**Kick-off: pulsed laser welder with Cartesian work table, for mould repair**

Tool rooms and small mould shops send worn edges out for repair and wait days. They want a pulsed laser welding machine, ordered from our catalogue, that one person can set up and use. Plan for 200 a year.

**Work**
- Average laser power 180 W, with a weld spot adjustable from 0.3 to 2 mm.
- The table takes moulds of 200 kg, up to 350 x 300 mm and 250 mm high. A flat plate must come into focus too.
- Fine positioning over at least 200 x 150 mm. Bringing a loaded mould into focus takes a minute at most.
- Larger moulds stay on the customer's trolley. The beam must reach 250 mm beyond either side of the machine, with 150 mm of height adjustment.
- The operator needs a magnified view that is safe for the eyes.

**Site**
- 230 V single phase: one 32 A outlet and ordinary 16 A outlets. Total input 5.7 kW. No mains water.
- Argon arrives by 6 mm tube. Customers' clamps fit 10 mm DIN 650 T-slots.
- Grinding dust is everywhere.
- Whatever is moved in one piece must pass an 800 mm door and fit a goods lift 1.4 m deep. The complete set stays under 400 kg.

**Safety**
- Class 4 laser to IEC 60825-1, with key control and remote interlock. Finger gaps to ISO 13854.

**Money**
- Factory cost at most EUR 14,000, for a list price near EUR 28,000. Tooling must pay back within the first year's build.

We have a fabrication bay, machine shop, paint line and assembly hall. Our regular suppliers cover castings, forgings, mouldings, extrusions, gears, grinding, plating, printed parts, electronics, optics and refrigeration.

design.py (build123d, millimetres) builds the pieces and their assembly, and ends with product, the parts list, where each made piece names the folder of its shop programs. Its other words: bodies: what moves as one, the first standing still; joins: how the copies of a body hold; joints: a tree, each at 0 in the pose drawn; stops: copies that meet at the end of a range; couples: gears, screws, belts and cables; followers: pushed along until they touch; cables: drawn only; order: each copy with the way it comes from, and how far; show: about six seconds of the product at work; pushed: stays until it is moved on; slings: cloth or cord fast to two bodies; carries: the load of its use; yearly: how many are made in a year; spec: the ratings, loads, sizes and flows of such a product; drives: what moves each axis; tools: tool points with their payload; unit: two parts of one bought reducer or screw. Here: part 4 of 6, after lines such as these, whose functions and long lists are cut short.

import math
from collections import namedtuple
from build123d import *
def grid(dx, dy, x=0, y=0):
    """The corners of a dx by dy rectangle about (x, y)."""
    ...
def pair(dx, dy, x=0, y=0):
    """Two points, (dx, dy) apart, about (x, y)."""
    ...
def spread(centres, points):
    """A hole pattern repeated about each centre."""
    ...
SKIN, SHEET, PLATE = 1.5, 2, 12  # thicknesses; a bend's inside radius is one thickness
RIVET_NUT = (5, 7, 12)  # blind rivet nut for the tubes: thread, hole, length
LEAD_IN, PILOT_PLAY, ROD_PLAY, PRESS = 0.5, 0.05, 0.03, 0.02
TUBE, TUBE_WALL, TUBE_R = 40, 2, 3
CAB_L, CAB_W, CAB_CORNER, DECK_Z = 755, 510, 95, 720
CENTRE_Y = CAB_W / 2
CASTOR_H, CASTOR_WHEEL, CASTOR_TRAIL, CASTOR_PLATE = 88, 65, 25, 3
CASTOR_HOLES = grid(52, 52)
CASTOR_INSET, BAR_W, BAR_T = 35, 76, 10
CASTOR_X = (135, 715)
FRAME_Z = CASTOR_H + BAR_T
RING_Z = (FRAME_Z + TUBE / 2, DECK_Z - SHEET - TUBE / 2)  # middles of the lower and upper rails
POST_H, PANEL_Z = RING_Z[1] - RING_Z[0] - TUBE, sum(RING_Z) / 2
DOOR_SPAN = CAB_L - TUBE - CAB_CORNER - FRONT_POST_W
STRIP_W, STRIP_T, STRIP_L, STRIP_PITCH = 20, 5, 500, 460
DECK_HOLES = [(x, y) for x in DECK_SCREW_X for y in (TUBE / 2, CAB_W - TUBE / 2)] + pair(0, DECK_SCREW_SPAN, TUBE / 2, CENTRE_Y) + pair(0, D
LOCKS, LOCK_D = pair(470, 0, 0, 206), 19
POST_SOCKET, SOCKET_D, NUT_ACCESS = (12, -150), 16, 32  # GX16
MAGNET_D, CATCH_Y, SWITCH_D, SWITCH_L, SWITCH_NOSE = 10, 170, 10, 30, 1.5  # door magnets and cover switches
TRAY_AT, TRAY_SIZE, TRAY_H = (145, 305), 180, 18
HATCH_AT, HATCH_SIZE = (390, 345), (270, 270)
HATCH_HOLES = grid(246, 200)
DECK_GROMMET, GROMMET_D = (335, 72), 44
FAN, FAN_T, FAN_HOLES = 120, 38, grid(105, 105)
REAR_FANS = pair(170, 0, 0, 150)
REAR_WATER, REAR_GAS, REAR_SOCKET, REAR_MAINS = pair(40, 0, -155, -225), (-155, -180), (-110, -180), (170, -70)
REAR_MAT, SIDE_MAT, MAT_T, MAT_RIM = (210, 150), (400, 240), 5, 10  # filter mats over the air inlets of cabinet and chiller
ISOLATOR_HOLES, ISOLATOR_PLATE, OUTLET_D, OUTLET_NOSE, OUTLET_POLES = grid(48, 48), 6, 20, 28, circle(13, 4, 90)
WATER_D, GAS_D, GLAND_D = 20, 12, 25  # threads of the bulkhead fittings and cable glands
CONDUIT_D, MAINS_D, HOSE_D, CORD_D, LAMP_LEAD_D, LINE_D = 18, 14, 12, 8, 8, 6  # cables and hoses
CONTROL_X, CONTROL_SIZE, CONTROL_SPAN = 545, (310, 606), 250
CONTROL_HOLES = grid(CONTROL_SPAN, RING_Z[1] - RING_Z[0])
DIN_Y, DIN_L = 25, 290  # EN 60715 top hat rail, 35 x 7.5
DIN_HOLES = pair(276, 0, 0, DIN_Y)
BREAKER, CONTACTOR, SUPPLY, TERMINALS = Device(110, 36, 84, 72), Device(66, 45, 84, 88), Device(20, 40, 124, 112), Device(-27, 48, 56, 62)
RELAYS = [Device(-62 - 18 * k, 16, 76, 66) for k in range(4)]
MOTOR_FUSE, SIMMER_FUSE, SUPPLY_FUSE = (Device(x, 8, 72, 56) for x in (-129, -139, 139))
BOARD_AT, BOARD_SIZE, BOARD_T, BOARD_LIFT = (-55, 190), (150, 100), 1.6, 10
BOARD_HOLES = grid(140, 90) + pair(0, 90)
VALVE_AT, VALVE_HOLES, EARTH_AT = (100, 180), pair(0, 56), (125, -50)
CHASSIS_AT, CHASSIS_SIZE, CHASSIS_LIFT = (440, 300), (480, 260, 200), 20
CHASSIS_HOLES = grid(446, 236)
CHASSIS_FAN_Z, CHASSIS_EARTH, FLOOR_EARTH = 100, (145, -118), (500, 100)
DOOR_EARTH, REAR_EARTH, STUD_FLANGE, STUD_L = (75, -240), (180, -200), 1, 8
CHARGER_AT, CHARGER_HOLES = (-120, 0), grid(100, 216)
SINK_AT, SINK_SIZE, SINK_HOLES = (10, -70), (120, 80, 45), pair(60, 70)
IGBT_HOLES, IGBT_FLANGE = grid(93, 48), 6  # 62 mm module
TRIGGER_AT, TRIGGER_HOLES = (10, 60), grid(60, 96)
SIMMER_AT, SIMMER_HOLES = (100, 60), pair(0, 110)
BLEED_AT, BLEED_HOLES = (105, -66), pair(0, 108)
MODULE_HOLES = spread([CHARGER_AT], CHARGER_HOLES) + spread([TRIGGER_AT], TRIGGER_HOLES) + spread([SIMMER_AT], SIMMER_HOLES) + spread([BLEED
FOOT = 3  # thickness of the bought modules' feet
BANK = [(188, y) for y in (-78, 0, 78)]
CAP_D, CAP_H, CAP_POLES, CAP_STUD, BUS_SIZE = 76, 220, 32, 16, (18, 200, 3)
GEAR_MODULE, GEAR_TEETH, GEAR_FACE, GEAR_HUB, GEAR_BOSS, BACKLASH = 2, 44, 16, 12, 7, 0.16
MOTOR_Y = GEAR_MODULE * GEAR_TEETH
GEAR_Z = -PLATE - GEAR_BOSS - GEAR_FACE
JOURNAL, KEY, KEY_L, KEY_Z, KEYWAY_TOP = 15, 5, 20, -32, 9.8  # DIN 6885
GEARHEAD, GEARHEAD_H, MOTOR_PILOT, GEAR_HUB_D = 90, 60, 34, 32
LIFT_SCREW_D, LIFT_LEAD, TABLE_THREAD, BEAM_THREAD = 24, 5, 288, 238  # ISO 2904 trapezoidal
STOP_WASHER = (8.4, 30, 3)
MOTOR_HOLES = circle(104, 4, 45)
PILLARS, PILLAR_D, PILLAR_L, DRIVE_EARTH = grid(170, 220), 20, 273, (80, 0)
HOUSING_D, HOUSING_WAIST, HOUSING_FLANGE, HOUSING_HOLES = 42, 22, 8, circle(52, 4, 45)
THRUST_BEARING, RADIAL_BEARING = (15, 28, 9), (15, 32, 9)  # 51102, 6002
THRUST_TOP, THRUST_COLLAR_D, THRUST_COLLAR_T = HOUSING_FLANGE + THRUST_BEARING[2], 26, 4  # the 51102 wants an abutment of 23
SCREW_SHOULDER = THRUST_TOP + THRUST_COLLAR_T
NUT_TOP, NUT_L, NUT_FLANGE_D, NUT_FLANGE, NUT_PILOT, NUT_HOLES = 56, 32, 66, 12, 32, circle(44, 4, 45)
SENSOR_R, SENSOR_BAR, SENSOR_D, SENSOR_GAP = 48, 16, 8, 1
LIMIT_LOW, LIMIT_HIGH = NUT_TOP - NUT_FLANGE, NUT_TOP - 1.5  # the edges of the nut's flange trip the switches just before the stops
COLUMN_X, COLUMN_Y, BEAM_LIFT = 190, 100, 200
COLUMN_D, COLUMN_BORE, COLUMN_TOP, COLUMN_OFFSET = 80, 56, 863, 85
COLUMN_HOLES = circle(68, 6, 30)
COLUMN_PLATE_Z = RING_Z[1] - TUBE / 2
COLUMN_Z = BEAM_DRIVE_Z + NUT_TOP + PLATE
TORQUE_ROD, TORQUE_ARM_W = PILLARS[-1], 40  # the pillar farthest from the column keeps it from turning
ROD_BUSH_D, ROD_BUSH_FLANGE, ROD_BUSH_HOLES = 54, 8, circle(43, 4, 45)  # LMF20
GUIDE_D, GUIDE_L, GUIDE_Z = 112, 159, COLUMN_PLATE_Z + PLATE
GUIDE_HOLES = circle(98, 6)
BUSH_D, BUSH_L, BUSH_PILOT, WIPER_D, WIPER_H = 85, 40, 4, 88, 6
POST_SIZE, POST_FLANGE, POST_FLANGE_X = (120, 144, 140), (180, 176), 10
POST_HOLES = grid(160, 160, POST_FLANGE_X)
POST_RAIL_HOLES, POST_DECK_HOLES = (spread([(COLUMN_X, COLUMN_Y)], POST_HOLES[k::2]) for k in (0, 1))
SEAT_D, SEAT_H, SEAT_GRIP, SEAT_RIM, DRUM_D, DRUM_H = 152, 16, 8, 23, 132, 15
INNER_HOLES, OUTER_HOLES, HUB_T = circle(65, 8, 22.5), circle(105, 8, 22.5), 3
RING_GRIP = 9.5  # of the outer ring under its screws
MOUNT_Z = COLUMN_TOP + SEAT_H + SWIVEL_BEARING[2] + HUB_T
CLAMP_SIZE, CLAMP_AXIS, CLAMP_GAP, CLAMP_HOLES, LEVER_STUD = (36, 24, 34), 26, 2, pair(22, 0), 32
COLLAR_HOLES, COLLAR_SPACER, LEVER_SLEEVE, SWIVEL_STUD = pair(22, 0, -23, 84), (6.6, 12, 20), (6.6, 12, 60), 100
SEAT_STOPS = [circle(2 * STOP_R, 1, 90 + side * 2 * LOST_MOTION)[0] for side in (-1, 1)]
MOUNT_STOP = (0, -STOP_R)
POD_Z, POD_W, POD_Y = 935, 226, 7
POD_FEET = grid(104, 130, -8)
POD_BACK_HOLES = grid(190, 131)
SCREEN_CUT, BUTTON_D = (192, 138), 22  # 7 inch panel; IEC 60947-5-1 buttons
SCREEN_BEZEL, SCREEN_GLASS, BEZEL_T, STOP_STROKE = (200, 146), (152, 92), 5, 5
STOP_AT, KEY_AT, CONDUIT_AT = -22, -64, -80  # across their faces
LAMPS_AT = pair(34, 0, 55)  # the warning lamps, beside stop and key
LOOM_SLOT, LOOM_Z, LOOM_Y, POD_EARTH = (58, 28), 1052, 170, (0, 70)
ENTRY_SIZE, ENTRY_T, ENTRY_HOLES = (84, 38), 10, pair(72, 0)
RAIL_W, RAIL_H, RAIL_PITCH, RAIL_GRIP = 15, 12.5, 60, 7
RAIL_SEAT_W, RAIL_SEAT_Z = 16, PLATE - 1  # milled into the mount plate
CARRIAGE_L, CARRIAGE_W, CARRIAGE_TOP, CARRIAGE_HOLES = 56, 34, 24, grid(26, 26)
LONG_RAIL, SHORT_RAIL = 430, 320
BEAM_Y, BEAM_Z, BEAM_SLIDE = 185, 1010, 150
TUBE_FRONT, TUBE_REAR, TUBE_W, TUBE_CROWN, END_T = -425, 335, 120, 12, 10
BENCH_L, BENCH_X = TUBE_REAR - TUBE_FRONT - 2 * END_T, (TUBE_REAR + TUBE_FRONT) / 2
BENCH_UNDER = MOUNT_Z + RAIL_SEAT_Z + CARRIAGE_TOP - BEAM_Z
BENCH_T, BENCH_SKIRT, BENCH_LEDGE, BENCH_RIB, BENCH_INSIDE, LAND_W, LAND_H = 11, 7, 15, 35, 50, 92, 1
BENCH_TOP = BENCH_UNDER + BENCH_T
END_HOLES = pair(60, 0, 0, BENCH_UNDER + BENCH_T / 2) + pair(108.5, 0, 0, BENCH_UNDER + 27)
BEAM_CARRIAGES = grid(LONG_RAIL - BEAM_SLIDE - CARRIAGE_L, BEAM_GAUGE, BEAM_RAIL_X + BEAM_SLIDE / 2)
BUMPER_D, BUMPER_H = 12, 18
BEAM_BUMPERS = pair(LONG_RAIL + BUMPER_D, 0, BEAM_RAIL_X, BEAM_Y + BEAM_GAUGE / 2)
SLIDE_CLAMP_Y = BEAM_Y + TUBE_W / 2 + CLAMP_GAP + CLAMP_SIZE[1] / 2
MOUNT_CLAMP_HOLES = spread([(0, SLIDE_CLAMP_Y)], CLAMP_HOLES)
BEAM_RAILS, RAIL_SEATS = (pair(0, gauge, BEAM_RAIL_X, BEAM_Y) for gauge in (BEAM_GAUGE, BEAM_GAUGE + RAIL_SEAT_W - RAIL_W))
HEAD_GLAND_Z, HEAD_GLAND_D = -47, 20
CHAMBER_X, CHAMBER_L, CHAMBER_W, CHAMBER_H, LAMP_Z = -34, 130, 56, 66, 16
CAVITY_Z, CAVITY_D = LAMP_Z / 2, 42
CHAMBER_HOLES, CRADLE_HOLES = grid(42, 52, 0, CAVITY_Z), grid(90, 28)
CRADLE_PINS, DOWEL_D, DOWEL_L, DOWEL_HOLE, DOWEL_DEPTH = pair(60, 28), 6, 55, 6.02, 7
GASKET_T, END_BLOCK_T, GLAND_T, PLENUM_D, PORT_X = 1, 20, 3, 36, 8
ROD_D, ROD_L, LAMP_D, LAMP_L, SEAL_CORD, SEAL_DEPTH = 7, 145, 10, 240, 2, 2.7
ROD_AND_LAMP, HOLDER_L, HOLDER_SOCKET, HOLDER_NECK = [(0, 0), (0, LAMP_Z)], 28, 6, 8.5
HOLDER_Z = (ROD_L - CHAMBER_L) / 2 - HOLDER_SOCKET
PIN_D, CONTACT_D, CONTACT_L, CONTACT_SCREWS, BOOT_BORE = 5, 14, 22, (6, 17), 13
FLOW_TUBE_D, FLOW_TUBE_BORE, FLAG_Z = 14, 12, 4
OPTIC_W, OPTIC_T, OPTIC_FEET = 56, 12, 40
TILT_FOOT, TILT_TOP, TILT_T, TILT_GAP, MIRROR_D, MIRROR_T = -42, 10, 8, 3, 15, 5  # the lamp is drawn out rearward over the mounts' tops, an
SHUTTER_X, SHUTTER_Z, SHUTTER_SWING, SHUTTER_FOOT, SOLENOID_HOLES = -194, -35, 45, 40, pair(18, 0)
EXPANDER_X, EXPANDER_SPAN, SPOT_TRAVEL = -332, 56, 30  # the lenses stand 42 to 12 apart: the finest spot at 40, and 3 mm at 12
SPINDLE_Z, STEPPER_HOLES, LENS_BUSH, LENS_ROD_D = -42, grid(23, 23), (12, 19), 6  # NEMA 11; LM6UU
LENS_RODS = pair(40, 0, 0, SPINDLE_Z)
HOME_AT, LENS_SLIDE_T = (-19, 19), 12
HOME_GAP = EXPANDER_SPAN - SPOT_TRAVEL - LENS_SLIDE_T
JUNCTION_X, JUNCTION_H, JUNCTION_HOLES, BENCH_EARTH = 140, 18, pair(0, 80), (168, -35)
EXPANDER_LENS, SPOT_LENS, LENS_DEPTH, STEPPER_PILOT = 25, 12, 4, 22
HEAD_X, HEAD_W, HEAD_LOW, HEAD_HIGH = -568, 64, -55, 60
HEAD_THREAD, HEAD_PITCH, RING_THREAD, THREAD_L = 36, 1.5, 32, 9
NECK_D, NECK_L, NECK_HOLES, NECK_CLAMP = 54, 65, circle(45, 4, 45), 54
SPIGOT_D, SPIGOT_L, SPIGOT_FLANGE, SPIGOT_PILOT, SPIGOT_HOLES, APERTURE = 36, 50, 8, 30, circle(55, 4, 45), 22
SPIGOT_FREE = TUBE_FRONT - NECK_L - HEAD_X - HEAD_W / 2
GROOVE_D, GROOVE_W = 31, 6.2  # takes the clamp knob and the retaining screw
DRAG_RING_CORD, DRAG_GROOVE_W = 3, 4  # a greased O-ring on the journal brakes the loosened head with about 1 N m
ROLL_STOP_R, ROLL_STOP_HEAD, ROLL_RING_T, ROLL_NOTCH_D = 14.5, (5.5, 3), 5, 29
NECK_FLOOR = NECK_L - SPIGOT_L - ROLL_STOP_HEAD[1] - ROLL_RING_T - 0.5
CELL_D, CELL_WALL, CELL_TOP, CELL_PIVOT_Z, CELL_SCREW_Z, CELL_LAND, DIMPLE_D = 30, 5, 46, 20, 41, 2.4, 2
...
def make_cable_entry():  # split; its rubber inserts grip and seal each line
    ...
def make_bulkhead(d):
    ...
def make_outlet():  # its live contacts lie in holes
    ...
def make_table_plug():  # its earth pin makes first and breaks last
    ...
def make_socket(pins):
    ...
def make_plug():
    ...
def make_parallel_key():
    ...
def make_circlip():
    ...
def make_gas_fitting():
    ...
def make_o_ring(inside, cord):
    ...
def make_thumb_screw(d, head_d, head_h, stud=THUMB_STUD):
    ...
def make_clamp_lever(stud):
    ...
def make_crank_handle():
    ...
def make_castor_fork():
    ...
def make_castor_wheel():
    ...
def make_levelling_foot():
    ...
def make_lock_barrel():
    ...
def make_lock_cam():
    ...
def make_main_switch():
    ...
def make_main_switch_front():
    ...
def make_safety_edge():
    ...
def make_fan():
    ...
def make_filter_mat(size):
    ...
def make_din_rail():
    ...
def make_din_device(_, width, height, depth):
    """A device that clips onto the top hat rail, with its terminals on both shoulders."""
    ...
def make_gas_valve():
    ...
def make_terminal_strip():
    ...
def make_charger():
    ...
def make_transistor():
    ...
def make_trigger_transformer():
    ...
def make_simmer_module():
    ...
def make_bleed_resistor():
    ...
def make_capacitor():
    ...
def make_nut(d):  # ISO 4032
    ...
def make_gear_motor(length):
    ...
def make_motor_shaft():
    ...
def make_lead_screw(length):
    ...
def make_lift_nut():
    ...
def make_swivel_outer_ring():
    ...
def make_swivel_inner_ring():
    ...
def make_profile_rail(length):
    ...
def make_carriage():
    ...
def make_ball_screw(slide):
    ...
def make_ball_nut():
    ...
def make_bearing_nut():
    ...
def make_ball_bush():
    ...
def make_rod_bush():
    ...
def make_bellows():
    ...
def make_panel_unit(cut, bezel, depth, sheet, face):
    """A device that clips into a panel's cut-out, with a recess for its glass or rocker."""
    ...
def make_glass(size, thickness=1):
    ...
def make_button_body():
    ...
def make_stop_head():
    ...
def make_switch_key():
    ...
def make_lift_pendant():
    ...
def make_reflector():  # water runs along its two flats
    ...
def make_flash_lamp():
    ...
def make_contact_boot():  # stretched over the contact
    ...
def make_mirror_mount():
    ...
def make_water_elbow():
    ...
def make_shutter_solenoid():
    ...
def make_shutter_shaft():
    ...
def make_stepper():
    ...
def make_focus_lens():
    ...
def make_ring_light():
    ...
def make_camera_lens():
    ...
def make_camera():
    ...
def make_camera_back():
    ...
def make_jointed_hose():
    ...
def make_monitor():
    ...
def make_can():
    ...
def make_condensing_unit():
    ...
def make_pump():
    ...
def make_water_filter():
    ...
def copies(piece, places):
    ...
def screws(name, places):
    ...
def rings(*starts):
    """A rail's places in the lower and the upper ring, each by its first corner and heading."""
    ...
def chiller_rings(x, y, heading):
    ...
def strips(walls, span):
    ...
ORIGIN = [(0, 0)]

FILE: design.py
FIXED_WALLS = [(REAR_WALL, CAB_W), (CHILLER_FRONT, CHILLER_W), (CHILLER_REAR, CHILLER_W), *[(side, CHILLER_L) for side in CHILLER_SIDES]]
SIDE_RAILS = [place for z in RING_Z for place in (Pos(CAB_CORNER, 0, z), Pos(CAB_CORNER, CAB_W, z) * Rot(180, 0, 0))]
CASTORS = ([Pos(x, y, CASTOR_H) * Rot(0, 0, turn) for x, turn in zip(CASTOR_X, (0, 180)) for y in (CASTOR_INSET, CAB_W - CASTOR_INSET)]
           + [place * Rot(0, 0, turn) for place, turn in zip(over(FOOT_CASTORS, CASTOR_H, TABLE), (180, 0, 90, 90))]
           + over(grid(2 * CHILLER_BAR_X, CHILLER_W - 2 * CASTOR_INSET), CASTOR_H, CHILLER))
LOCK_PLACES = each(DOORS, [Pos(*LOCKS[0]) * Rot(0, 0, 180), Pos(*LOCKS[1])])
EARTH_SCREWS = [CONTROL * Pos(*EARTH_AT), CHILLER_FLOOR * Pos(*CHILLER_EARTH), Pos(*FLOOR_EARTH, FRAME_Z + SHEET), CHASSIS * Pos(*CHASSIS_EARTH), BEAM * Pos(*BENCH_EARTH, BENCH_TOP),
                TABLE * Pos(*FOOT_EARTH, FOOT_TOP), *each(DRIVES, over([DRIVE_EARTH]))]
EARTH_STUDS = [under([at], -SKIN, face)[0] for at, face in (
    (DOOR_EARTH, DOORS[0]), (DOOR_EARTH, DOORS[1]), (REAR_EARTH, REAR_WALL), (SHROUD_EARTH, SHROUD * along_x(SHROUD_SIZE[0] / 2)),
    (CHILLER_FRONT_EARTH, CHILLER_FRONT), (BAND_EARTH, BAND * Pos(0, 0, SKIN)), (CHILLER_REAR_EARTH, CHILLER_REAR))] + over([POD_EARTH], SHEET, POD)
DOOR_STRIPS = strips(DOOR_WALLS, DOOR_SPAN)
COVER_SWITCHES = each(DOOR_STRIPS[1:3], under([(0, -CATCH_Y)])) + under(ORIGIN, 0, BEAM * Pos(BENCH_X, 0) * TUBE_SWITCH)
CABLE_CLAMP = wall((CONTROL_X - CONTROL_SPAN / 2, TUBE, RING_Z[1]), LEFT)
COVER_PLACES = each([SHROUD], each(NARROW_SIDES, over(cover_holes(SHROUD_SIZE[0]))) + each(WIDE_SIDES, over(cover_holes(SHROUD_SIZE[1]))))
LIMITS = [bar * along_x(0, z) for bar, travel in zip(SENSOR_BARS, (TABLE_LIFT, BEAM_LIFT)) for z in (LIMIT_LOW, LIMIT_HIGH + travel)]
STOP_POSTS = each(SLIDE_ENDS, [along_x(BLOCK_IN + BLOCK_T) * Pos(*BUFFER_AT)])
BOARD = CONTROL * Pos(*BOARD_AT, BOARD_LIFT)
TRANSISTOR = CHASSIS * Pos(*SINK_AT, SINK_SIZE[2])
MOTORS, NUTS = each(DRIVES, [Pos(0, MOTOR_Y)]), each(DRIVES, [Pos(0, 0, NUT_TOP)])
SCREW_TOPS = [drive * Pos(0, 0, SCREW_SHOULDER + length) for drive, length in zip(DRIVES, (TABLE_THREAD, BEAM_THREAD))]
ROD_BUSH = NUTS[1] * Pos(*TORQUE_ROD)
SEAT = COLUMN * Pos(0, 0, COLUMN_TOP)
SLIDE_LEVER = MOUNT * radial(BEAM_Y + TUBE_W / 2 + LEVER_STUD, PLATE + CLAMP_AXIS) * Rot(0, 0, 180)
ROLL_CLAMP, ROLL_RING = NECK * radial(GROOVE_D / 2 + KNOB_STUD, NECK_CLAMP), NECK * Pos(0, 0, NECK_FLOOR)
MAINS_PLUG = EXTENSION * Pos(-OUTLET_PITCH, 0, EXTENSION_SIZE[2])
BUTTONS = over([(STOP_AT, 0), (KEY_AT, 0)], 0, POD * POD_FRONT)
WARNING_LAMPS = over(LAMPS_AT, 0, POD * POD_FRONT)
GLANDS = [REAR_WALL * Pos(*REAR_MAINS), POD * POD_UNDER * Pos(CONDUIT_AT, 0)]
CORD_GLANDS = [CHILLER_REAR * Pos(*CHILLER_CORD), SHROUD * SHROUD_GLAND]
END_PLATES = [BEAM * against_x(TUBE_FRONT + END_T), BEAM * along_x(TUBE_REAR - END_T)]
ENTRIES = [POD * POD_BACK * Pos(*POD_SLOT, SKIN), END_PLATES[1] * Pos(0, LOOM_Z - BEAM_Z, END_T)]
JUNCTION = BEAM * Pos(JUNCTION_X, 0, BENCH_TOP)
ENDS = each([CHAMBER], CHAMBER_ENDS)
BLOCKS = each(ENDS, [Pos(0, 0, GASKET_T)])
ELBOWS = [BLOCKS[0] * WATER_PORT * Rot(0, 0, 180), BLOCKS[1] * WATER_PORT]
CONTACTS = each(ENDS, [Pos(0, LAMP_Z, (LAMP_L - CHAMBER_L) / 2 + 1)])
TILTS = each([BEAM], TILT_MOUNTS)
MIRRORS = each(TILTS, under(ORIGIN, MIRROR_T - TILT_GAP - TILT_T))
SHUTTER = BEAM * against_x(SHUTTER_X, SHUTTER_Z)
EXPANDER = each([BEAM], EXPANDER_POSTS)
STEPPER = EXPANDER[0] * Pos(0, SPINDLE_Z, OPTIC_T)
LENS_SLIDE = BEAM * against_x(EXPANDER_X + EXPANDER_SPAN / 2 - HOME_GAP)
ADAPTER = HEAD * Pos(0, 0, HEAD_HIGH)
SCREW_ENDS, BALL_NUTS = each(KNOB_ENDS, [along_x()]), each(SLIDE_AXES, [along_x(-BRACKET_L / 2)])
FIXED_BEARINGS, FLOATING_BEARINGS = each(KNOB_ENDS, [along_x(BLOCK_IN + SCREW_BEARING[2]), along_x(BLOCK_IN)]), each(FAR_ENDS, [along_x(FLOATING_Z)])

if __name__ == "__main__":
    assembly = Compound(children=[
        *copies(make_side_rail(), SIDE_RAILS),  # Side rail
        *copies(make_front_rail(), rings((0, CAB_W - CAB_CORNER, -90))),  # Front rail
        *copies(make_corner_rail(), rings((0, CAB_CORNER, -45), (CAB_CORNER, CAB_W, -135))),  # Corner rail
        *copies(make_rear_rail(), rings((CAB_L, 0, 90))),  # Rear rail
        *copies(make_front_post(), FRONT_POSTS),  # Front post
        *copies(make_frame_post(), over(pair(0, CAB_W - TUBE, CAB_L - TUBE / 2, CENTRE_Y), PANEL_Z) + each([CHILLER, CHILLER * Rot(0, 0, 180)], over(pair(0, CHILLER_W - TUBE, (CHILLER_L - TUBE) / 2), PANEL_Z))),  # Frame post
        *copies(make_panel_strip(), [place for side, width in FIXED_WALLS for place in strips([side], width - 2 * TUBE)]),  # Panel strip
        *copies(make_door_strip(), DOOR_STRIPS),  # Door strip
        *copies(make_front_strip(), each([FRONT_PANEL], each(CORNER_WALLS, [Pos(0, 0, -SKIN)]))),  # Front strip
        *copies(make_castor_bar(), over([(x, CENTRE_Y) for x in CASTOR_X], CASTOR_H)),  # Castor bar
        Pos(0, 0, FRAME_Z) * make_cabinet_floor(),  # Cabinet floor-1
        COLUMN * Pos(0, 0, COLUMN_PLATE_Z) * make_column_plate(),  # Column plate-1
        *copies(make_sleeve(*RIVET_NUT), under(DECK_HOLES, DECK_Z - SHEET) + under(DECK_HOLES[:4], FRAME_Z + TUBE) + under(CONTROL_HOLES, -SHEET, CONTROL) + under(ORIGIN, 0, CABLE_CLAMP) + under(LID_HOLES, DECK_Z - SHEET, CHILLER) + under(POST_RAIL_HOLES, DECK_Z - SHEET)),  # Rivet nut
        *copies(make_rivet_bush(5, SHEET), over(spread([CHASSIS_AT], CHASSIS_HOLES), FRAME_Z + SHEET) + EARTH_SCREWS[2:4] + EARTH_SCREWS[:1] + over(POST_DECK_HOLES, DECK_Z)),  # Large threaded insert
        *copies(make_rivet_bush(4, SHEET), over(spread([HATCH_AT], HATCH_HOLES), DECK_Z) + over(DIN_HOLES + spread([VALVE_AT], VALVE_HOLES), 0, CONTROL) + over(MODULE_HOLES, 0, CHASSIS) + over(POD_BACK_HOLES, 0, POD * POD_BACK)),  # Threaded insert
        *copies(make_rivet_bush(3, SHEET), over(BOARD_HOLES, -BOARD_LIFT, BOARD)),  # Small threaded insert
        *copies(make_rivet_bush(3, SKIN), COVER_PLACES + over(BAND_HOLES, 0, BAND)),  # Cover insert
        *copies(make_castor_fork(), CASTORS),  # Castor fork
        *copies(make_castor_wheel(), each(CASTORS, [wall((-CASTOR_TRAIL, 0, CASTOR_WHEEL / 2 - CASTOR_H), LEFT)])),  # Castor wheel
        *screws("Castor screw", each(CASTORS, under(CASTOR_HOLES, -CASTOR_PLATE))),  # Castor screw
        Pos(0, 0, DECK_Z - SHEET) * make_deck(),  # Deck-1
        Pos(*TRAY_AT, DECK_Z - SHEET - TRAY_H) * make_tool_tray(),  # Tool tray-1
        *screws("Deck screw", over(DECK_HOLES, DECK_Z)),  # Deck screw
        Pos(*HATCH_AT, DECK_Z) * make_deck_hatch(),  # Deck hatch-1
        *screws("Hatch screw", over(spread([HATCH_AT], HATCH_HOLES), DECK_Z + SKIN)),  # Hatch screw
        Pos(*DECK_GROMMET, DECK_Z) * make_grommet(GROMMET_D),  # Grommet-1
        *copies(make_grommet(NUT_ACCESS), each(FRONT_POSTS, [POST_INSIDE])),  # Post grommet
        *copies(make_door(), DOORS),  # Door
        *screws("Door peg", over(DECK_HOLES[:4], FRAME_Z + TUBE)),  # Door peg
        *copies(make_sleeve(0, MAGNET_D, STRIP_T), each(DOOR_STRIPS, under([(0, CATCH_Y)]))),  # Door magnet
        *copies(make_plunger(SWITCH_D, SWITCH_L, SWITCH_NOSE), COVER_SWITCHES),  # Cover switch
        *copies(make_panel_nut(SWITCH_D), [switch * Pos(0, 0, grip) for switch, grip in zip(COVER_SWITCHES, (STRIP_T, STRIP_T, TUBE_W / 2 - SKIN - BENCH_INSIDE))]),  # Cover switch nut
        *copies(make_lock_barrel(), LOCK_PLACES),  # Lock barrel
        *copies(make_lock_cam(), LOCK_PLACES),  # Lock cam
        FRONT_PANEL * make_front_panel(),  # Front panel-1
        REAR_WALL * make_rear_panel(),  # Rear panel-1
        *screws("Panel screw", each(each([FRONT_PANEL], CORNER_WALLS), over(pair(0, STRIP_PITCH))) + [place for side, width in FIXED_WALLS for place in over(panel_holes(width - 2 * TUBE), 0, side)]),  # Panel screw
        *copies(make_post_half(), [COLUMN * Pos(0, 0, DECK_Z + SHEET) * Rot(0, 0, turn) for turn in (0, 180)]),  # Post half
        *copies(make_post_flange(), [COLUMN * Pos(0, 0, z) for z in (DECK_Z, DECK_Z + POST_SIZE[2] - SHEET)]),  # Post flange
        *screws("Post screw", over(POST_HOLES, DECK_Z + SHEET, COLUMN)),  # Post screw
        COLUMN * wall((58, -POST_SIZE[1] / 2, DECK_Z + 80), RIGHT) * make_lift_pendant(),  # Lift pendant-1
        *copies(make_fan(), FANS),  # Fan
        *screws("Fan screw", over(spread(REAR_FANS, FAN_HOLES), 0, REAR_WALL) + over(FAN_HOLES, 0, CHASSIS * CHASSIS_FAN)),  # Fan screw
        SOCKETS[0] * make_socket(3),  # Pedal socket-1
        *copies(make_socket(4), SOCKETS[1:3]),  # Limit socket
        *copies(make_socket(5), SOCKETS[3:5]),  # Chiller socket
        SOCKETS[5] * make_socket(2),  # Interlock socket-1
        *copies(make_plug(), SOCKETS),  # Plug
        *copies(make_panel_nut(SOCKET_D), each(SOCKETS[:2], under(ORIGIN, -TUBE_WALL)) + each(SOCKETS[2:], under(ORIGIN, -SKIN))),  # Socket nut
        TABLE_OUTLET * make_outlet(),  # Table outlet-1
        *copies(make_panel_nut(OUTLET_D), under(ORIGIN, -SKIN, TABLE_OUTLET)),  # Outlet nut
        TABLE_OUTLET * make_table_plug(),  # Table plug-1
        MAIN_SWITCH * make_main_switch(),  # Main switch-1
        MAIN_SWITCH * make_main_switch_front(),  # Main switch grip-1
        *screws("Main switch screw", over(ISOLATOR_HOLES, ISOLATOR_PLATE, MAIN_SWITCH)),  # Main switch screw
        REAR_WALL * Pos(35, -170) * make_filter_mat(REAR_MAT),  # Cabinet filter-1
        *copies(make_bulkhead(WATER_D), WATER_PORTS),  # Water bulkhead
        *copies(make_panel_nut(WATER_D), each(WATER_PORTS, under(ORIGIN, -SKIN))),  # Water bulkhead nut
        REAR_WALL * Pos(*REAR_GAS) * make_bulkhead(GAS_D),  # Gas bulkhead-1
        *copies(make_panel_nut(GAS_D), under([REAR_GAS], -SKIN, REAR_WALL)),  # Gas bulkhead nut
        GLANDS[0] * make_gland(GLAND_D, MAINS_D),  # Mains gland-1
        GLANDS[1] * make_gland(GLAND_D, CONDUIT_D),  # Conduit gland-1
        *copies(make_panel_nut(GLAND_D), under(ORIGIN, -SKIN, GLANDS[0]) + under(ORIGIN, -SHEET, GLANDS[1])),  # Gland nut

        CONTROL * make_control_plate(),  # Control plate-1
        *screws("Control plate screw", over(CONTROL_HOLES, 0, CONTROL)),  # Control plate screw
        *copies(make_weld_stud(), EARTH_STUDS),  # Earth stud
        *copies(make_sleeve(5.3, 11, 1), each(EARTH_SCREWS, [Pos(0, 0, 0.6)]) + each(EARTH_STUDS, [Pos(0, 0, STUD_FLANGE)])),  # Earth terminal
        *copies(make_sleeve(5.3, 10, 0.6), EARTH_SCREWS + each(EARTH_STUDS, [Pos(0, 0, STUD_FLANGE + 1)])),  # Toothed washer
        *screws("Earth screw", each(EARTH_SCREWS, [Pos(0, 0, 1.6)])),  # Earth screw
        *copies(make_nut(5), each(EARTH_STUDS, [Pos(0, 0, STUD_FLANGE + 1.6)])),  # Earth nut
        CABLE_CLAMP * make_cable_clamp(),  # Cable clamp-1
        *screws("Cable clamp screw", over(ORIGIN, 2, CABLE_CLAMP)),  # Cable clamp screw
        CONTROL * Pos(0, DIN_Y) * make_din_rail(),  # DIN rail-1
        *screws("DIN rail screw", over(DIN_HOLES, 1, CONTROL)),  # DIN rail screw
        CONTROL * Pos(BREAKER.x, DIN_Y) * make_din_device(*BREAKER),  # Circuit breaker-1
        CONTROL * Pos(CONTACTOR.x, DIN_Y) * make_din_device(*CONTACTOR),  # Contactor-1
        CONTROL * Pos(SUPPLY.x, DIN_Y) * make_din_device(*SUPPLY),  # Power supply-1
        CONTROL * Pos(TERMINALS.x, DIN_Y) * make_din_device(*TERMINALS),  # Terminal block-1
        CONTROL * Pos(MOTOR_FUSE.x, DIN_Y) * make_din_device(*MOTOR_FUSE),  # Motor fuse-1
        *copies(make_din_device(*SIMMER_FUSE), over([(SIMMER_FUSE.x, DIN_Y), (SUPPLY_FUSE.x, DIN_Y)], 0, CONTROL)),  # Branch fuse
        *copies(make_din_device(*RELAYS[0]), over([(relay.x, DIN_Y) for relay in RELAYS], 0, CONTROL)),  # Lift relay
        *copies(make_standoff(3, BOARD_LIFT), over(BOARD_HOLES, -BOARD_LIFT, BOARD)),  # Board standoff
        BOARD * make_controller_board(),  # Controller board-1
        *screws("Board screw", over(BOARD_HOLES, BOARD_T, BOARD)),  # Board screw
        CONTROL * Pos(*VALVE_AT) * make_gas_valve(),  # Gas valve-1
        *screws("Valve screw", over(spread([VALVE_AT], VALVE_HOLES), FOOT, CONTROL)),  # Valve screw
        *copies(make_rubber_mount(), over(CHASSIS_HOLES, -SHEET - CHASSIS_LIFT, CHASSIS)),  # Rubber mount
        CHASSIS * make_lamp_chassis(),  # Lamp chassis-1
        *screws("Chassis screw", over(CHASSIS_HOLES, 0, CHASSIS)),  # Chassis screw
        CHASSIS * Pos(*CHARGER_AT) * make_charger(),  # Capacitor charger-1
        CHASSIS * Pos(*TRIGGER_AT) * make_trigger_transformer(),  # Trigger transformer-1
        CHASSIS * Pos(*SIMMER_AT) * make_simmer_module(),  # Simmer module-1
        CHASSIS * Pos(*BLEED_AT) * make_bleed_resistor(),  # Bleed resistor-1
        *screws("Module screw", over(MODULE_HOLES, FOOT, CHASSIS)),  # Module screw
        CHASSIS * Pos(*SINK_AT) * make_heat_sink(),  # Heat sink-1
        *screws("Sink screw", under(spread([SINK_AT], SINK_HOLES), -SHEET, CHASSIS)),  # Sink screw
        TRANSISTOR * make_transistor(),  # Pulse transistor-1
        *screws("Transistor screw", over(IGBT_HOLES, IGBT_FLANGE, TRANSISTOR)),  # Transistor screw
        *copies(make_capacitor(), over(BANK, 0, CHASSIS)),  # Capacitor
        *copies(make_nut(12), under(BANK, -SHEET, CHASSIS)),  # Capacitor nut
        *copies(make_bus_bar(), over(pair(CAP_POLES, 0, *BANK[1]), CAP_H, CHASSIS)),  # Bus bar
        *screws("Pole screw", over(spread(BANK, pair(CAP_POLES, 0)), CAP_H + BUS_SIZE[2], CHASSIS)),  # Pole screw

        *copies(make_drive_plate(), DRIVES),  # Drive plate
        *copies(make_pillar(), each(DRIVES, over(PILLARS))[:-1]),  # Pillar
        DRIVES[1] * Pos(*TORQUE_ROD) * make_torque_rod(),  # Torque rod-1
        *screws("Pillar screw", each(DRIVES, over(PILLARS, PILLAR_L + PLATE)) + under(PILLARS, -PLATE, DRIVES[1])),  # Pillar screw
        *copies(make_bearing_housing(), DRIVES),  # Bearing housing
        *screws("Housing screw", each(DRIVES, over(HOUSING_HOLES, HOUSING_FLANGE))),  # Housing screw
        *copies(make_sleeve(JOURNAL + 1, THRUST_BEARING[1], 6), each(DRIVES, [Pos(0, 0, HOUSING_FLANGE)])),  # Thrust bearing seat
        *copies(make_sleeve(JOURNAL, THRUST_BEARING[1], 3), each(DRIVES, [Pos(0, 0, THRUST_TOP - 3)])),  # Thrust bearing washer
        *copies(make_thrust_collar(), each(DRIVES, [Pos(0, 0, THRUST_TOP)])),  # Thrust collar
        *copies(make_outer_ring(*RADIAL_BEARING), each(DRIVES, [Pos(0, 0, -PLATE)])),  # Lift bearing outer ring
        *copies(make_inner_ring(*RADIAL_BEARING), each(DRIVES, [Pos(0, 0, -PLATE)])),  # Lift bearing inner ring
        MOTORS[0] * make_gear_motor(195),  # Table motor-1
        MOTORS[1] * make_gear_motor(165),  # Beam motor-1
        DRIVE_SHAFTS[1] * make_motor_shaft(),  # Table motor shaft-1
        DRIVE_SHAFTS[3] * make_motor_shaft(),  # Beam motor shaft-1
        *screws("Motor screw", each(MOTORS, over(MOTOR_HOLES, GEARHEAD_H))),  # Motor screw
        DRIVES[0] * make_lead_screw(TABLE_THREAD),  # Table lead screw-1
        DRIVES[1] * make_lead_screw(BEAM_THREAD),  # Beam lead screw-1
        NUTS[0] * make_lift_nut(),  # Table lift nut-1
        NUTS[1] * make_lift_nut(),  # Beam lift nut-1
        *screws("Lift nut screw", each(NUTS, under(NUT_HOLES, -NUT_FLANGE))),  # Lift nut screw
        *copies(make_sleeve(*STOP_WASHER), SCREW_TOPS),  # Stop washer
        *screws("Stop washer screw", each(SCREW_TOPS, [Pos(0, 0, STOP_WASHER[2])])),  # Stop washer screw
        *copies(make_parallel_key(), DRIVE_SHAFTS),  # Parallel key
        *copies(make_spur_gear(), each(DRIVE_SHAFTS, [Pos(0, 0, GEAR_Z)])),  # Spur gear
        *screws("Gear screw", each(DRIVE_SHAFTS, [radial(JOURNAL / 2 + 8, GEAR_Z - GEAR_HUB / 2)])),  # Gear screw
        SENSOR_BARS[0] * make_table_sensor_bar(),  # Table sensor bar-1
        SENSOR_BARS[1] * make_beam_sensor_bar(),  # Beam sensor bar-1
        *screws("Sensor bar screw", each(SENSOR_BARS, under(ORIGIN, -PLATE))),  # Sensor bar screw
        *copies(make_sleeve(0, SENSOR_D, 30), each(LIMITS, [Pos(0, 0, NUT_FLANGE_D / 2 + SENSOR_GAP - SENSOR_R)])),  # Limit switch
        *copies(make_panel_nut(SENSOR_D), each(LIMITS, [Pos(0, 0, SENSOR_BAR / 2)]) + over([HOME_AT], OPTIC_T, EXPANDER[0])),  # Lock nut

        DRIVES[1] * Pos(0, -COLUMN_OFFSET) * make_loom_sleeve(),  # Loom sleeve-1
        NUTS[1] * make_nut_plate(),  # Nut plate-1
        ROD_BUSH * make_rod_bush(),  # Rod bush-1
        *screws("Rod bush screw", under(ROD_BUSH_HOLES, -ROD_BUSH_FLANGE, ROD_BUSH)),  # Rod bush screw
        COLUMN * Pos(0, 0, COLUMN_Z) * make_column(),  # Column-1
        *screws("Column screw", under(COLUMN_HOLES, COLUMN_Z - PLATE, COLUMN)),  # Column screw
        COLUMN * Pos(0, 0, GUIDE_Z) * make_column_guide(),  # Column guide-1
        *screws("Guide screw", under(GUIDE_HOLES, COLUMN_PLATE_Z, COLUMN)),  # Guide screw
        *copies(make_sleeve(COLUMN_D + 0.08, BUSH_D, BUSH_L), [COLUMN * Pos(0, 0, GUIDE_Z + z) for z in (-BUSH_PILOT, GUIDE_L - WIPER_H - BUSH_L)]),  # Column bush
        COLUMN * Pos(0, 0, GUIDE_Z + GUIDE_L - WIPER_H) * make_sleeve(COLUMN_D, WIPER_D, WIPER_H),  # Wiper-1
        SEAT * make_swivel_seat(),  # Swivel seat-1
        *screws("Seat screw", over(COLUMN_HOLES, SEAT_GRIP, SEAT)),  # Seat screw
        *screws("Swivel stop screw", over(SEAT_STOPS, SEAT_RIM, SEAT) + under([MOUNT_STOP], 0, MOUNT)),  # Swivel stop screw
        SEAT * Pos(0, 0, SEAT_RIM) * make_stop_ring(),  # Stop ring-1
        SEAT * Pos(0, 0, SEAT_H) * make_swivel_outer_ring(),  # Swivel bearing outer ring-1
        SEAT * Pos(0, 0, SEAT_H) * make_swivel_inner_ring(),  # Swivel bearing inner ring-1
        *screws("Outer ring screw", over(OUTER_HOLES, SEAT_H + RING_GRIP, SEAT)),  # Outer ring screw
        MOUNT * Pos(0, 0, -HUB_T) * make_swivel_hub(),  # Swivel hub-1
        MOUNT * make_mount_plate(),  # Mount plate-1
        *screws("Inner ring screw", over(INNER_HOLES, PLATE, MOUNT)),  # Inner ring screw
        MOUNT * make_mount_cover(),  # Mount cover-1
        MOUNT * make_safety_edge(),  # Safety edge-1
        *screws("Mount cover screw", each([MOUNT], mount_cover_seats(SKIN))),  # Mount cover screw
        SWIVEL_COLLAR * make_swivel_collar(),  # Swivel collar-1
        *copies(make_sleeve(*COLLAR_SPACER), over(COLLAR_HOLES, PLATE, SWIVEL_COLLAR)),  # Collar spacer
        *screws("Collar screw", over(COLLAR_HOLES, PLATE, MOUNT)),  # Collar screw
        SWIVEL_COLLAR * PINCH * make_sleeve(*LEVER_SLEEVE),  # Lever sleeve-1
        SWIVEL_COLLAR * PINCH * Pos(0, 0, LEVER_SLEEVE[2]) * make_clamp_lever(SWIVEL_STUD),  # Swivel lever-1
        MOUNT * Pos(0, SLIDE_CLAMP_Y, PLATE) * make_clamp_block(),  # Clamp block-1
        *screws("Clamp block screw", under(MOUNT_CLAMP_HOLES, 0, MOUNT)),  # Clamp block screw
        SLIDE_LEVER * make_clamp_lever(LEVER_STUD),  # Clamp lever-1
        *copies(make_bumper(BUMPER_D, BUMPER_H), over(BEAM_BUMPERS, RAIL_SEAT_Z, MOUNT)),  # Slide bumper
        *copies(make_standoff(5, POD_Z - MOUNT_Z - PLATE), over(POD_FEET, PLATE, MOUNT)),  # Pod standoff
        POD * make_pod_face(),  # Pod face-1
        POD * make_pod_floor(),  # Pod floor-1
        *copies(make_pod_side(), [POD * wall((0, y, 0), RIGHT) for y in (SHEET - POD_W / 2, POD_W / 2)]),  # Pod side
        *screws("Pod screw", over(POD_FEET, POD_Z + SHEET, COLUMN)),  # Pod screw
        POD * POD_BACK * make_pod_back(),  # Pod back-1
        *screws("Pod back screw", over(POD_BACK_HOLES, SKIN, POD * POD_BACK)),  # Pod back screw
        POD * POD_SLOPE * make_panel_unit(SCREEN_CUT, SCREEN_BEZEL, 24, SHEET, SCREEN_GLASS),  # Touch screen-1
        POD * POD_SLOPE * Pos(0, 0, BEZEL_T - 1) * make_glass(SCREEN_GLASS),  # Touch screen glass-1
        BUTTONS[0] * make_button_body(),  # Emergency stop body-1
        BUTTONS[0] * make_stop_head(),  # Emergency stop button-1
        BUTTONS[1] * make_button_body(),  # Key switch-1
        BUTTONS[1] * make_switch_key(),  # Switch key-1
        *copies(make_panel_nut(BUTTON_D), each(BUTTONS, under(ORIGIN, -SHEET))),  # Button nut
        *copies(make_thumb_screw(PILOT_D, 16, 6), WARNING_LAMPS),  # Warning lamp
        *copies(make_panel_nut(PILOT_D), each(WARNING_LAMPS, under(ORIGIN, -SHEET))),  # Warning lamp nut

        *copies(make_profile_rail(SHORT_RAIL), under(pair(0, CROSS.gauge), 0, SADDLE)),  # Short profile rail
        *copies(make_profile_rail(LONG_RAIL), under(pair(0, LONG.gauge), 0, TOP) + over(BEAM_RAILS, RAIL_SEAT_Z, MOUNT)),  # Long profile rail
        *screws("Rail screw", [place for frame, slide in SLIDES for place in under(spread(pair(0, slide.gauge), rail_holes(slide.rail)), -RAIL_GRIP, frame)] + over(BEAM_RAIL_HOLES, RAIL_SEAT_Z + RAIL_GRIP, MOUNT)),  # Rail screw
        *copies(make_carriage(), [place for frame, slide in SLIDES for place in under(grid(slide.spacing, slide.gauge), 0, frame)] + over(BEAM_CARRIAGES, BENCH_UNDER - CARRIAGE_TOP, BEAM)),  # Carriage
        BEAM * Pos(BENCH_X, 0) * make_optical_bench(),  # Optical bench-1
        *screws("Bench screw", over(spread(BEAM_CARRIAGES, CARRIAGE_HOLES), BENCH_TOP, BEAM)),  # Bench screw
        BEAM * Pos(BENCH_X, 0) * make_tube_cover(),  # Tube cover-1
        *screws("Tube screw", each([BEAM * Pos(BENCH_X, 0)], cover_seats())),  # Tube screw
        END_PLATES[0] * make_front_plate(),  # Front plate-1
        END_PLATES[1] * make_rear_plate(),  # Rear plate-1
        *screws("End plate screw", each(END_PLATES, over(END_HOLES, END_T))),  # End plate screw
        *copies(make_cable_entry(), ENTRIES),  # Cable entry
        *screws("Pod entry screw", under(ENTRY_HOLES, -SKIN, ENTRIES[0])),  # Pod entry screw
        *screws("Tube entry screw", under(ENTRY_HOLES, -END_T, ENTRIES[1])),  # Tube entry screw
        NECK * Pos(0, HEAD_GLAND_Z) * make_gland(HEAD_GLAND_D, 2 * LINE_D),  # Head cable gland-1
        JUNCTION * make_terminal_strip(),  # Terminal strip-1
        *screws("Junction screw", over(JUNCTION_HOLES, FOOT, JUNCTION)),  # Junction screw
        CHAMBER * Pos(0, 0, BENCH_TOP) * make_chamber_cradle(),  # Chamber cradle-1
        *copies(make_dowel(DOWEL_D, DOWEL_L), over(CRADLE_PINS, BENCH_TOP - DOWEL_DEPTH, CHAMBER)),  # Cradle dowel
        *screws("Cradle screw", under(CRADLE_HOLES, BENCH_UNDER, CHAMBER)),  # Cradle screw
        CHAMBER * make_chamber_body(),  # Chamber body-1
        ENDS[0] * Pos(0, CAVITY_Z, -CHAMBER_L) * make_reflector(),  # Reflector-1
        *copies(make_sleeve(FLOW_TUBE_BORE, FLOW_TUBE_D, CHAMBER_L), over(ROD_AND_LAMP, -CHAMBER_L, ENDS[0])),  # Flow tube
        CHAMBER * along_x(-ROD_L / 2) * make_sleeve(0, ROD_D, ROD_L),  # Laser rod-1
        *copies(make_rod_holder(), each(ENDS, [Pos(0, 0, HOLDER_Z)])),  # Rod holder
        CHAMBER * along_x(0, LAMP_Z) * make_flash_lamp(),  # Flash lamp-1

        *copies(make_chamber_gasket(), ENDS),  # Chamber gasket
        *copies(make_end_block(), BLOCKS),  # End block
        *copies(make_o_ring(LAMP_D, SEAL_CORD), each(BLOCKS, over(ROD_AND_LAMP, END_BLOCK_T - SEAL_DEPTH / 2))),  # O-ring
        *copies(make_gland_plate(), each(BLOCKS, [Pos(0, 0, END_BLOCK_T)])),  # Gland plate
        *screws("Chamber screw", each(BLOCKS, over(CHAMBER_HOLES, END_BLOCK_T + GLAND_T))),  # Chamber screw
        *copies(make_water_elbow(), ELBOWS),  # Water elbow
        *copies(make_lamp_contact(), CONTACTS),  # Lamp contact
        *screws("Contact screw", each(CONTACTS, [radial(PIN_D / 2 + 5, z) for z in CONTACT_SCREWS])),  # Contact screw
        *copies(make_contact_boot(), CONTACTS),  # Contact boot
        *copies(make_optic_post(), TILTS),  # Optic post
        *copies(make_mirror_mount(), TILTS),  # Mirror mount
        *screws("Mirror mount screw", under(TILT_HOLES, BENCH_UNDER, BEAM)),  # Mirror mount screw
        MIRRORS[0] * make_sleeve(0, MIRROR_D, MIRROR_T),  # Output mirror-1
        MIRRORS[1] * make_sleeve(0, MIRROR_D, MIRROR_T),  # Rear mirror-1
        MIRRORS[2] * make_sleeve(0, MIRROR_D, 24),  # Pointer diode-1
        BEAM * Pos(SHUTTER_X, 0) * make_shutter_bracket(),  # Shutter bracket-1
        *screws("Shutter screw", over(SHUTTER_HOLES, BENCH_TOP + SHEET, BEAM)),  # Shutter screw
        SHUTTER * Pos(0, 0, -SHEET) * make_shutter_solenoid(),  # Shutter solenoid-1
        SHUTTER * Pos(0, 0, -SHEET) * make_shutter_shaft(),  # Shutter shaft-1
        *screws("Solenoid screw", over(SOLENOID_HOLES, 0, SHUTTER)),  # Solenoid screw
        SHUTTER * Pos(0, 0, FLAG_Z) * make_shutter_flag(),  # Shutter flag-1
        *copies(make_expander_post(), EXPANDER),  # Expander post
        *screws("Optic screw", under(OPTIC_HOLES, BENCH_UNDER, BEAM)),  # Optic screw
        *copies(make_dowel(LENS_ROD_D, EXPANDER_SPAN + 2 * OPTIC_T), under(LENS_RODS, OPTIC_T, EXPANDER[0])),  # Lens rod
        LENS_SLIDE * make_lens_slide(),  # Lens slide-1
        *copies(make_sleeve(LENS_ROD_D + ROD_PLAY, *LENS_BUSH), under(LENS_RODS, LENS_SLIDE_T, LENS_SLIDE)),  # Lens bush
        LENS_SLIDE * Pos(0, 0, LENS_SLIDE_T - LENS_DEPTH) * make_sleeve(0, SPOT_LENS, LENS_DEPTH),  # Spot lens-1
        EXPANDER[1] * Pos(0, 0, OPTIC_T - LENS_DEPTH) * make_sleeve(0, EXPANDER_LENS, LENS_DEPTH),  # Expander lens-1
        STEPPER * make_stepper(),  # Spot stepper-1
        STEPPER * Pos(0, 0, -70) * make_sleeve(0, 5, 90),  # Stepper spindle-1
        *screws("Stepper screw", under(STEPPER_HOLES, -OPTIC_T, STEPPER)),  # Stepper screw
        EXPANDER[0] * Pos(*HOME_AT, SENSOR_GAP - HOME_GAP) * make_sleeve(0, SENSOR_D, 30),  # Home switch-1

        NECK * make_neck(),  # Neck-1
        *screws("Neck screw", under(NECK_HOLES, -END_T, NECK)),  # Neck screw
        ROLL_RING * make_roll_ring(),  # Roll ring-1
        *screws("Roll ring screw", [ROLL_RING * radial(NECK_D / 2, ROLL_RING_T / 2, 180)]),  # Roll ring screw
        *screws("Roll stop screw", [ROLL_RING * Pos(0, ROLL_STOP_R, ROLL_RING_T), HEAD * HEAD_REAR * Pos(0, -ROLL_STOP_R, SPIGOT_FREE + SPIGOT_L)]),  # Roll stop screw
        ROLL_CLAMP * make_thumb_screw(6, 36, 14, KNOB_STUD),  # Clamp knob-1
        *screws("Retaining screw", [NECK * radial(GROOVE_D / 2 + 10.3, NECK_CLAMP, 180)]),  # Retaining screw
        HEAD * HEAD_REAR * make_head_spigot(),  # Head spigot-1
        HEAD * HEAD_REAR * Pos(0, 0, SPIGOT_FREE + SPIGOT_L / 2) * make_o_ring(GROOVE_D, DRAG_RING_CORD),  # Drag ring-1
        *screws("Spigot screw", over(SPIGOT_HOLES, SPIGOT_FLANGE, HEAD * HEAD_REAR)),  # Spigot screw
        HEAD * make_head_block(),  # Head block-1
        HEAD * make_mirror_cell(),  # Mirror cell-1
        HEAD * Rot(0, 135, 0) * make_sleeve(0, LENS_D, GLASS_T),  # Turning mirror-1
        *copies(make_thumb_screw(ADJUSTER_D, 10, 6), [HEAD * radial(CELL_D / 2 + THUMB_STUD, CELL_SCREW_Z, turn) for turn in (0, -90)]),  # Mirror adjuster
        *copies(make_plunger(4, PLUNGER_L, PLUNGER_NOSE), [HEAD * radial(CELL_D / 2, CELL_SCREW_Z, turn) for turn in (180, 90)]),  # Spring plunger
        HEAD * radial((CELL_BORE - PILOT_PLAY - DIMPLE_D) / 2, CELL_PIVOT_Z) * make_pivot_screw(),  # Pivot screw-1
        *copies(make_thumb_screw(4, 12, 6), [BARREL_END * radial(LIGHT_GROOVE[0] / 2 + THUMB_STUD, LIGHT_SCREW_Z), ADAPTER * along_x(VIEW_D / 2 + THUMB_STUD, ADAPTER_SCREW_Z)]),  # Thumb screw
        HEAD * Pos(0, 0, HEAD_LOW) * make_lens_barrel(),  # Lens barrel-1
        BARREL_END * Pos(0, 0, LENS_SEAT - GLASS_T) * make_focus_lens(),  # Focus lens-1
        BARREL_END * Pos(0, 0, RING_DEPTH) * make_lens_spacer(),  # Lens spacer-1
        BARREL_END * make_glass_cap(),  # Glass cap-1
        BARREL_END * Pos(0, 0, GLASS_DEPTH - GLASS_CAP_L) * make_sleeve(0, LENS_D, GLASS_T),  # Spatter glass-1
        *copies(make_sleeve(LENS_D - 4, RING_THREAD, LOCK_RING_T), [BARREL_END * Pos(0, 0, z - LOCK_RING_T) for z in (RING_DEPTH, GLASS_DEPTH - GLASS_CAP_L)]),  # Lens lock ring
        BARREL_END * make_ring_light(),  # Ring light-1
        ADAPTER * make_camera_adapter(),  # Camera adapter-1
        ADAPTER * Pos(0, 0, -3 * GLASS_T) * make_sleeve(0, VIEW_D, GLASS_T),  # Infrared filter-1
        ADAPTER * Pos(0, 0, -2 * GLASS_T) * make_sleeve(0, VIEW_D, 2 * GLASS_T),  # Glare shutter-1
        ADAPTER * along_x(BARREL_D / 2 + 1 - LEAD_BUSH[2], ADAPTER_LEAD_Z) * make_sleeve(*LEAD_BUSH),  # Lead grommet-1
        ADAPTER * Pos(0, 0, ADAPTER_H) * make_camera_lens(),  # Camera lens-1
        ADAPTER * Pos(0, 0, ADAPTER_H + CAMERA_Z) * make_camera(),  # Camera-1
        ADAPTER * Pos(0, 0, ADAPTER_H + CAMERA_Z + CAMERA_H) * make_camera_back(),  # Camera back-1
        HEAD * GAS_INLET * make_gas_fitting(),  # Gas fitting-1
        HEAD * make_jointed_hose(),  # Jointed hose-1
        HEAD * NOZZLE * make_gas_nozzle(),  # Gas nozzle-1
        HEAD * make_monitor_bracket(),  # Monitor bracket-1
        HEAD * MONITOR * make_monitor(),  # Monitor-1
        HEAD * MONITOR * Pos(0, 0, MONITOR_SIZE[2] - 1) * make_glass(MONITOR_GLASS),  # Monitor glass-1
        *screws("Monitor screw", over(BRACKET_HOLES, BRACKET_T, HEAD * HEAD_RIGHT) + under(MONITOR_HOLES, -BRACKET_T, HEAD * MONITOR)),  # Monitor screw

        TABLE * Pos(0, 0, CASTOR_H) * make_table_foot(),  # Table foot-1
        *copies(make_levelling_foot(), over(FOOT_JACKS, 0, TABLE)),  # Levelling foot
        *copies(make_drive_spacer(), over(PILLARS, FOOT_TOP, TABLE)),  # Drive spacer
        *screws("Foot screw", under(PILLARS, CASTOR_H, TABLE)),  # Foot screw
        SHROUD * make_shroud(),  # Shroud-1
        *copies(make_shroud_lug(), over(LUGS, 0, SHROUD)),  # Shroud lug
        *screws("Shroud screw", under(LUGS, CASTOR_H, TABLE)),  # Shroud screw
        *copies(make_narrow_cover(), each([SHROUD], NARROW_SIDES)),  # Narrow cover
        *copies(make_wide_cover(), each([SHROUD], WIDE_SIDES)),  # Wide cover
        *screws("Cover screw", each(COVER_PLACES, [Pos(0, 0, SKIN)])),  # Cover screw
        TABLE * Pos(0, 0, HEAD_PLATE_Z) * make_bush_plate(),  # Bush plate-1
        *copies(make_ball_bush(), over(SHAFTS, HEAD_PLATE_Z, TABLE)),  # Ball bush
        *screws("Bush screw", under(spread(SHAFTS, BALL_BUSH_HOLES), HEAD_PLATE_Z - BALL_BUSH_FLANGE, TABLE)),  # Bush screw
        TABLE * Pos(0, 0, HEAD_PLATE_Z + PLATE) * make_bellows(),  # Bellows-1
        NUTS[0] * make_ram(),  # Ram-1
        *screws("Ram screw", over(NUT_HOLES, LIFT_PLATE_Z + SLIDE_GRIP, TABLE)),  # Ram screw
        *copies(make_guide_shaft(), over(SHAFTS, LIFT_PLATE_Z + SHAFT_SOCKET - SHAFT_L, TABLE)),  # Guide shaft
        *screws("Shaft screw", over(SHAFTS, LIFT_PLATE_Z + SLIDE_PLATE - SHAFT_SINK, TABLE)),  # Shaft screw
        TABLE * Pos(0, 0, LIFT_PLATE_Z) * make_lift_plate(),  # Lift plate-1
        SADDLE * make_saddle(),  # Saddle-1
        TOP * make_table_top(),  # Table top-1
        *copies(make_riser(), [place for frame, slide in SLIDES for place in over(grid(slide.spacing, slide.gauge), -SLIDE_GAP, frame)]),  # Riser
        *screws("Riser screw", [place for frame, slide in SLIDES for place in under(carriage_holes(slide), -SLIDE_GAP - SLIDE_GRIP, frame)]),  # Riser screw
        *copies(make_nut_bracket(), BALL_NUTS),  # Nut bracket
        *screws("Bracket screw", each([SADDLE, TOP], under(BRACKET_FEET, -SLIDE_GAP - SLIDE_GRIP))),  # Bracket screw
        SCREW_ENDS[0] * make_ball_screw(CROSS),  # Short ball screw-1
        BALL_NUTS[0] * make_ball_nut(),  # Short ball nut-1
        SCREW_ENDS[1] * make_ball_screw(LONG),  # Long ball screw-1
        BALL_NUTS[1] * make_ball_nut(),  # Long ball nut-1
        *screws("Nut flange screw", each(BALL_NUTS, under(BALL_NUT_HOLES, -BALL_NUT_FLANGE))),  # Nut flange screw
        *copies(make_bearing_block(), each(SLIDE_ENDS, [along_x(BLOCK_IN)])),  # Bearing block
        *copies(make_bearing_retainer(), each(SLIDE_ENDS, [along_x(SHEET)])),  # Bearing retainer
        *copies(make_sleeve(*SHIM), each(KNOB_ENDS, [along_x(BLOCK_IN + 2 * SCREW_BEARING[2])])),  # Bearing shim
        *screws("Block screw", [place for frame, slide in SLIDES for place in under(block_holes(slide), -BLOCK_H, frame)]),  # Block screw
        *copies(make_outer_ring(*SCREW_BEARING), FIXED_BEARINGS),  # Fixed bearing outer ring
        *copies(make_inner_ring(*SCREW_BEARING), FIXED_BEARINGS),  # Fixed bearing inner ring
        *copies(make_outer_ring(*SCREW_BEARING), FLOATING_BEARINGS),  # Floating bearing outer ring
        *copies(make_inner_ring(*SCREW_BEARING), FLOATING_BEARINGS),  # Floating bearing inner ring
        *copies(make_bearing_nut(), each(KNOB_ENDS, [against_x(BLOCK_IN)])),  # Bearing nut
        *copies(make_circlip(), each(FAR_ENDS, [against_x(FLOATING_Z)])),  # Circlip
        *copies(make_drag_screw(), each(KNOB_ENDS, under([(BLOCK_IN + DRAG_X, 0)], -BALL_SCREW_D / 2 - 9))),  # Drag screw
        *copies(make_saddle_skirt(), SLIDE_ENDS[:2]),  # Saddle skirt
        *copies(make_top_skirt(), SLIDE_ENDS[2:]),  # Top skirt
        *screws("Skirt screw", each(SLIDE_ENDS, over(pair(SKIRT_SPAN, 0), 0, against_x()))),  # Skirt screw
        *copies(make_standoff(5, stop_post(CROSS)), STOP_POSTS[:2]),  # Short stop post
        *copies(make_standoff(5, stop_post(LONG)), STOP_POSTS[2:]),  # Long stop post
        *copies(make_bumper(BUFFER, BUFFER), [post * Pos(0, 0, stop_post(slide)) for post, slide in zip(STOP_POSTS, (CROSS, CROSS, LONG, LONG))]),  # Table buffer
        *copies(make_hand_knob(), KNOBS),  # Hand knob
        *screws("Knob screw", each(KNOBS, [radial(KNOB_FLAT + 8, KNOB_HUB / 2)])),  # Knob screw
        KNOBS[0] * Pos(0, CRANK_R, KNOB_HUB + KNOB_T) * make_crank_handle(),  # Crank handle-1
        Pos(HEAD.position.X, HEAD.position.Y, TABLE_Z) * make_can(),  # Can-1

        *copies(make_chiller_side_rail(), chiller_rings(-CHILLER_L / 2, -CHILLER_W / 2, 0)),  # Chiller side rail
        *copies(make_chiller_end_rail(), chiller_rings(CHILLER_L / 2, -CHILLER_W / 2, 90)),  # Chiller end rail
        *copies(make_chiller_castor_bar(), over(pair(2 * CHILLER_BAR_X, 0), CASTOR_H, CHILLER)),  # Chiller castor bar
        CHILLER_FLOOR * make_chiller_floor(),  # Chiller floor-1
        CHILLER_FLOOR * Pos(*CONDENSER_AT) * make_condensing_unit(),  # Condensing unit-1
        CHILLER_FLOOR * Pos(*PUMP_AT) * make_pump(),  # Water pump-1
        CHILLER_FLOOR * Pos(*FILTER_AT) * make_water_filter(),  # Water filter-1
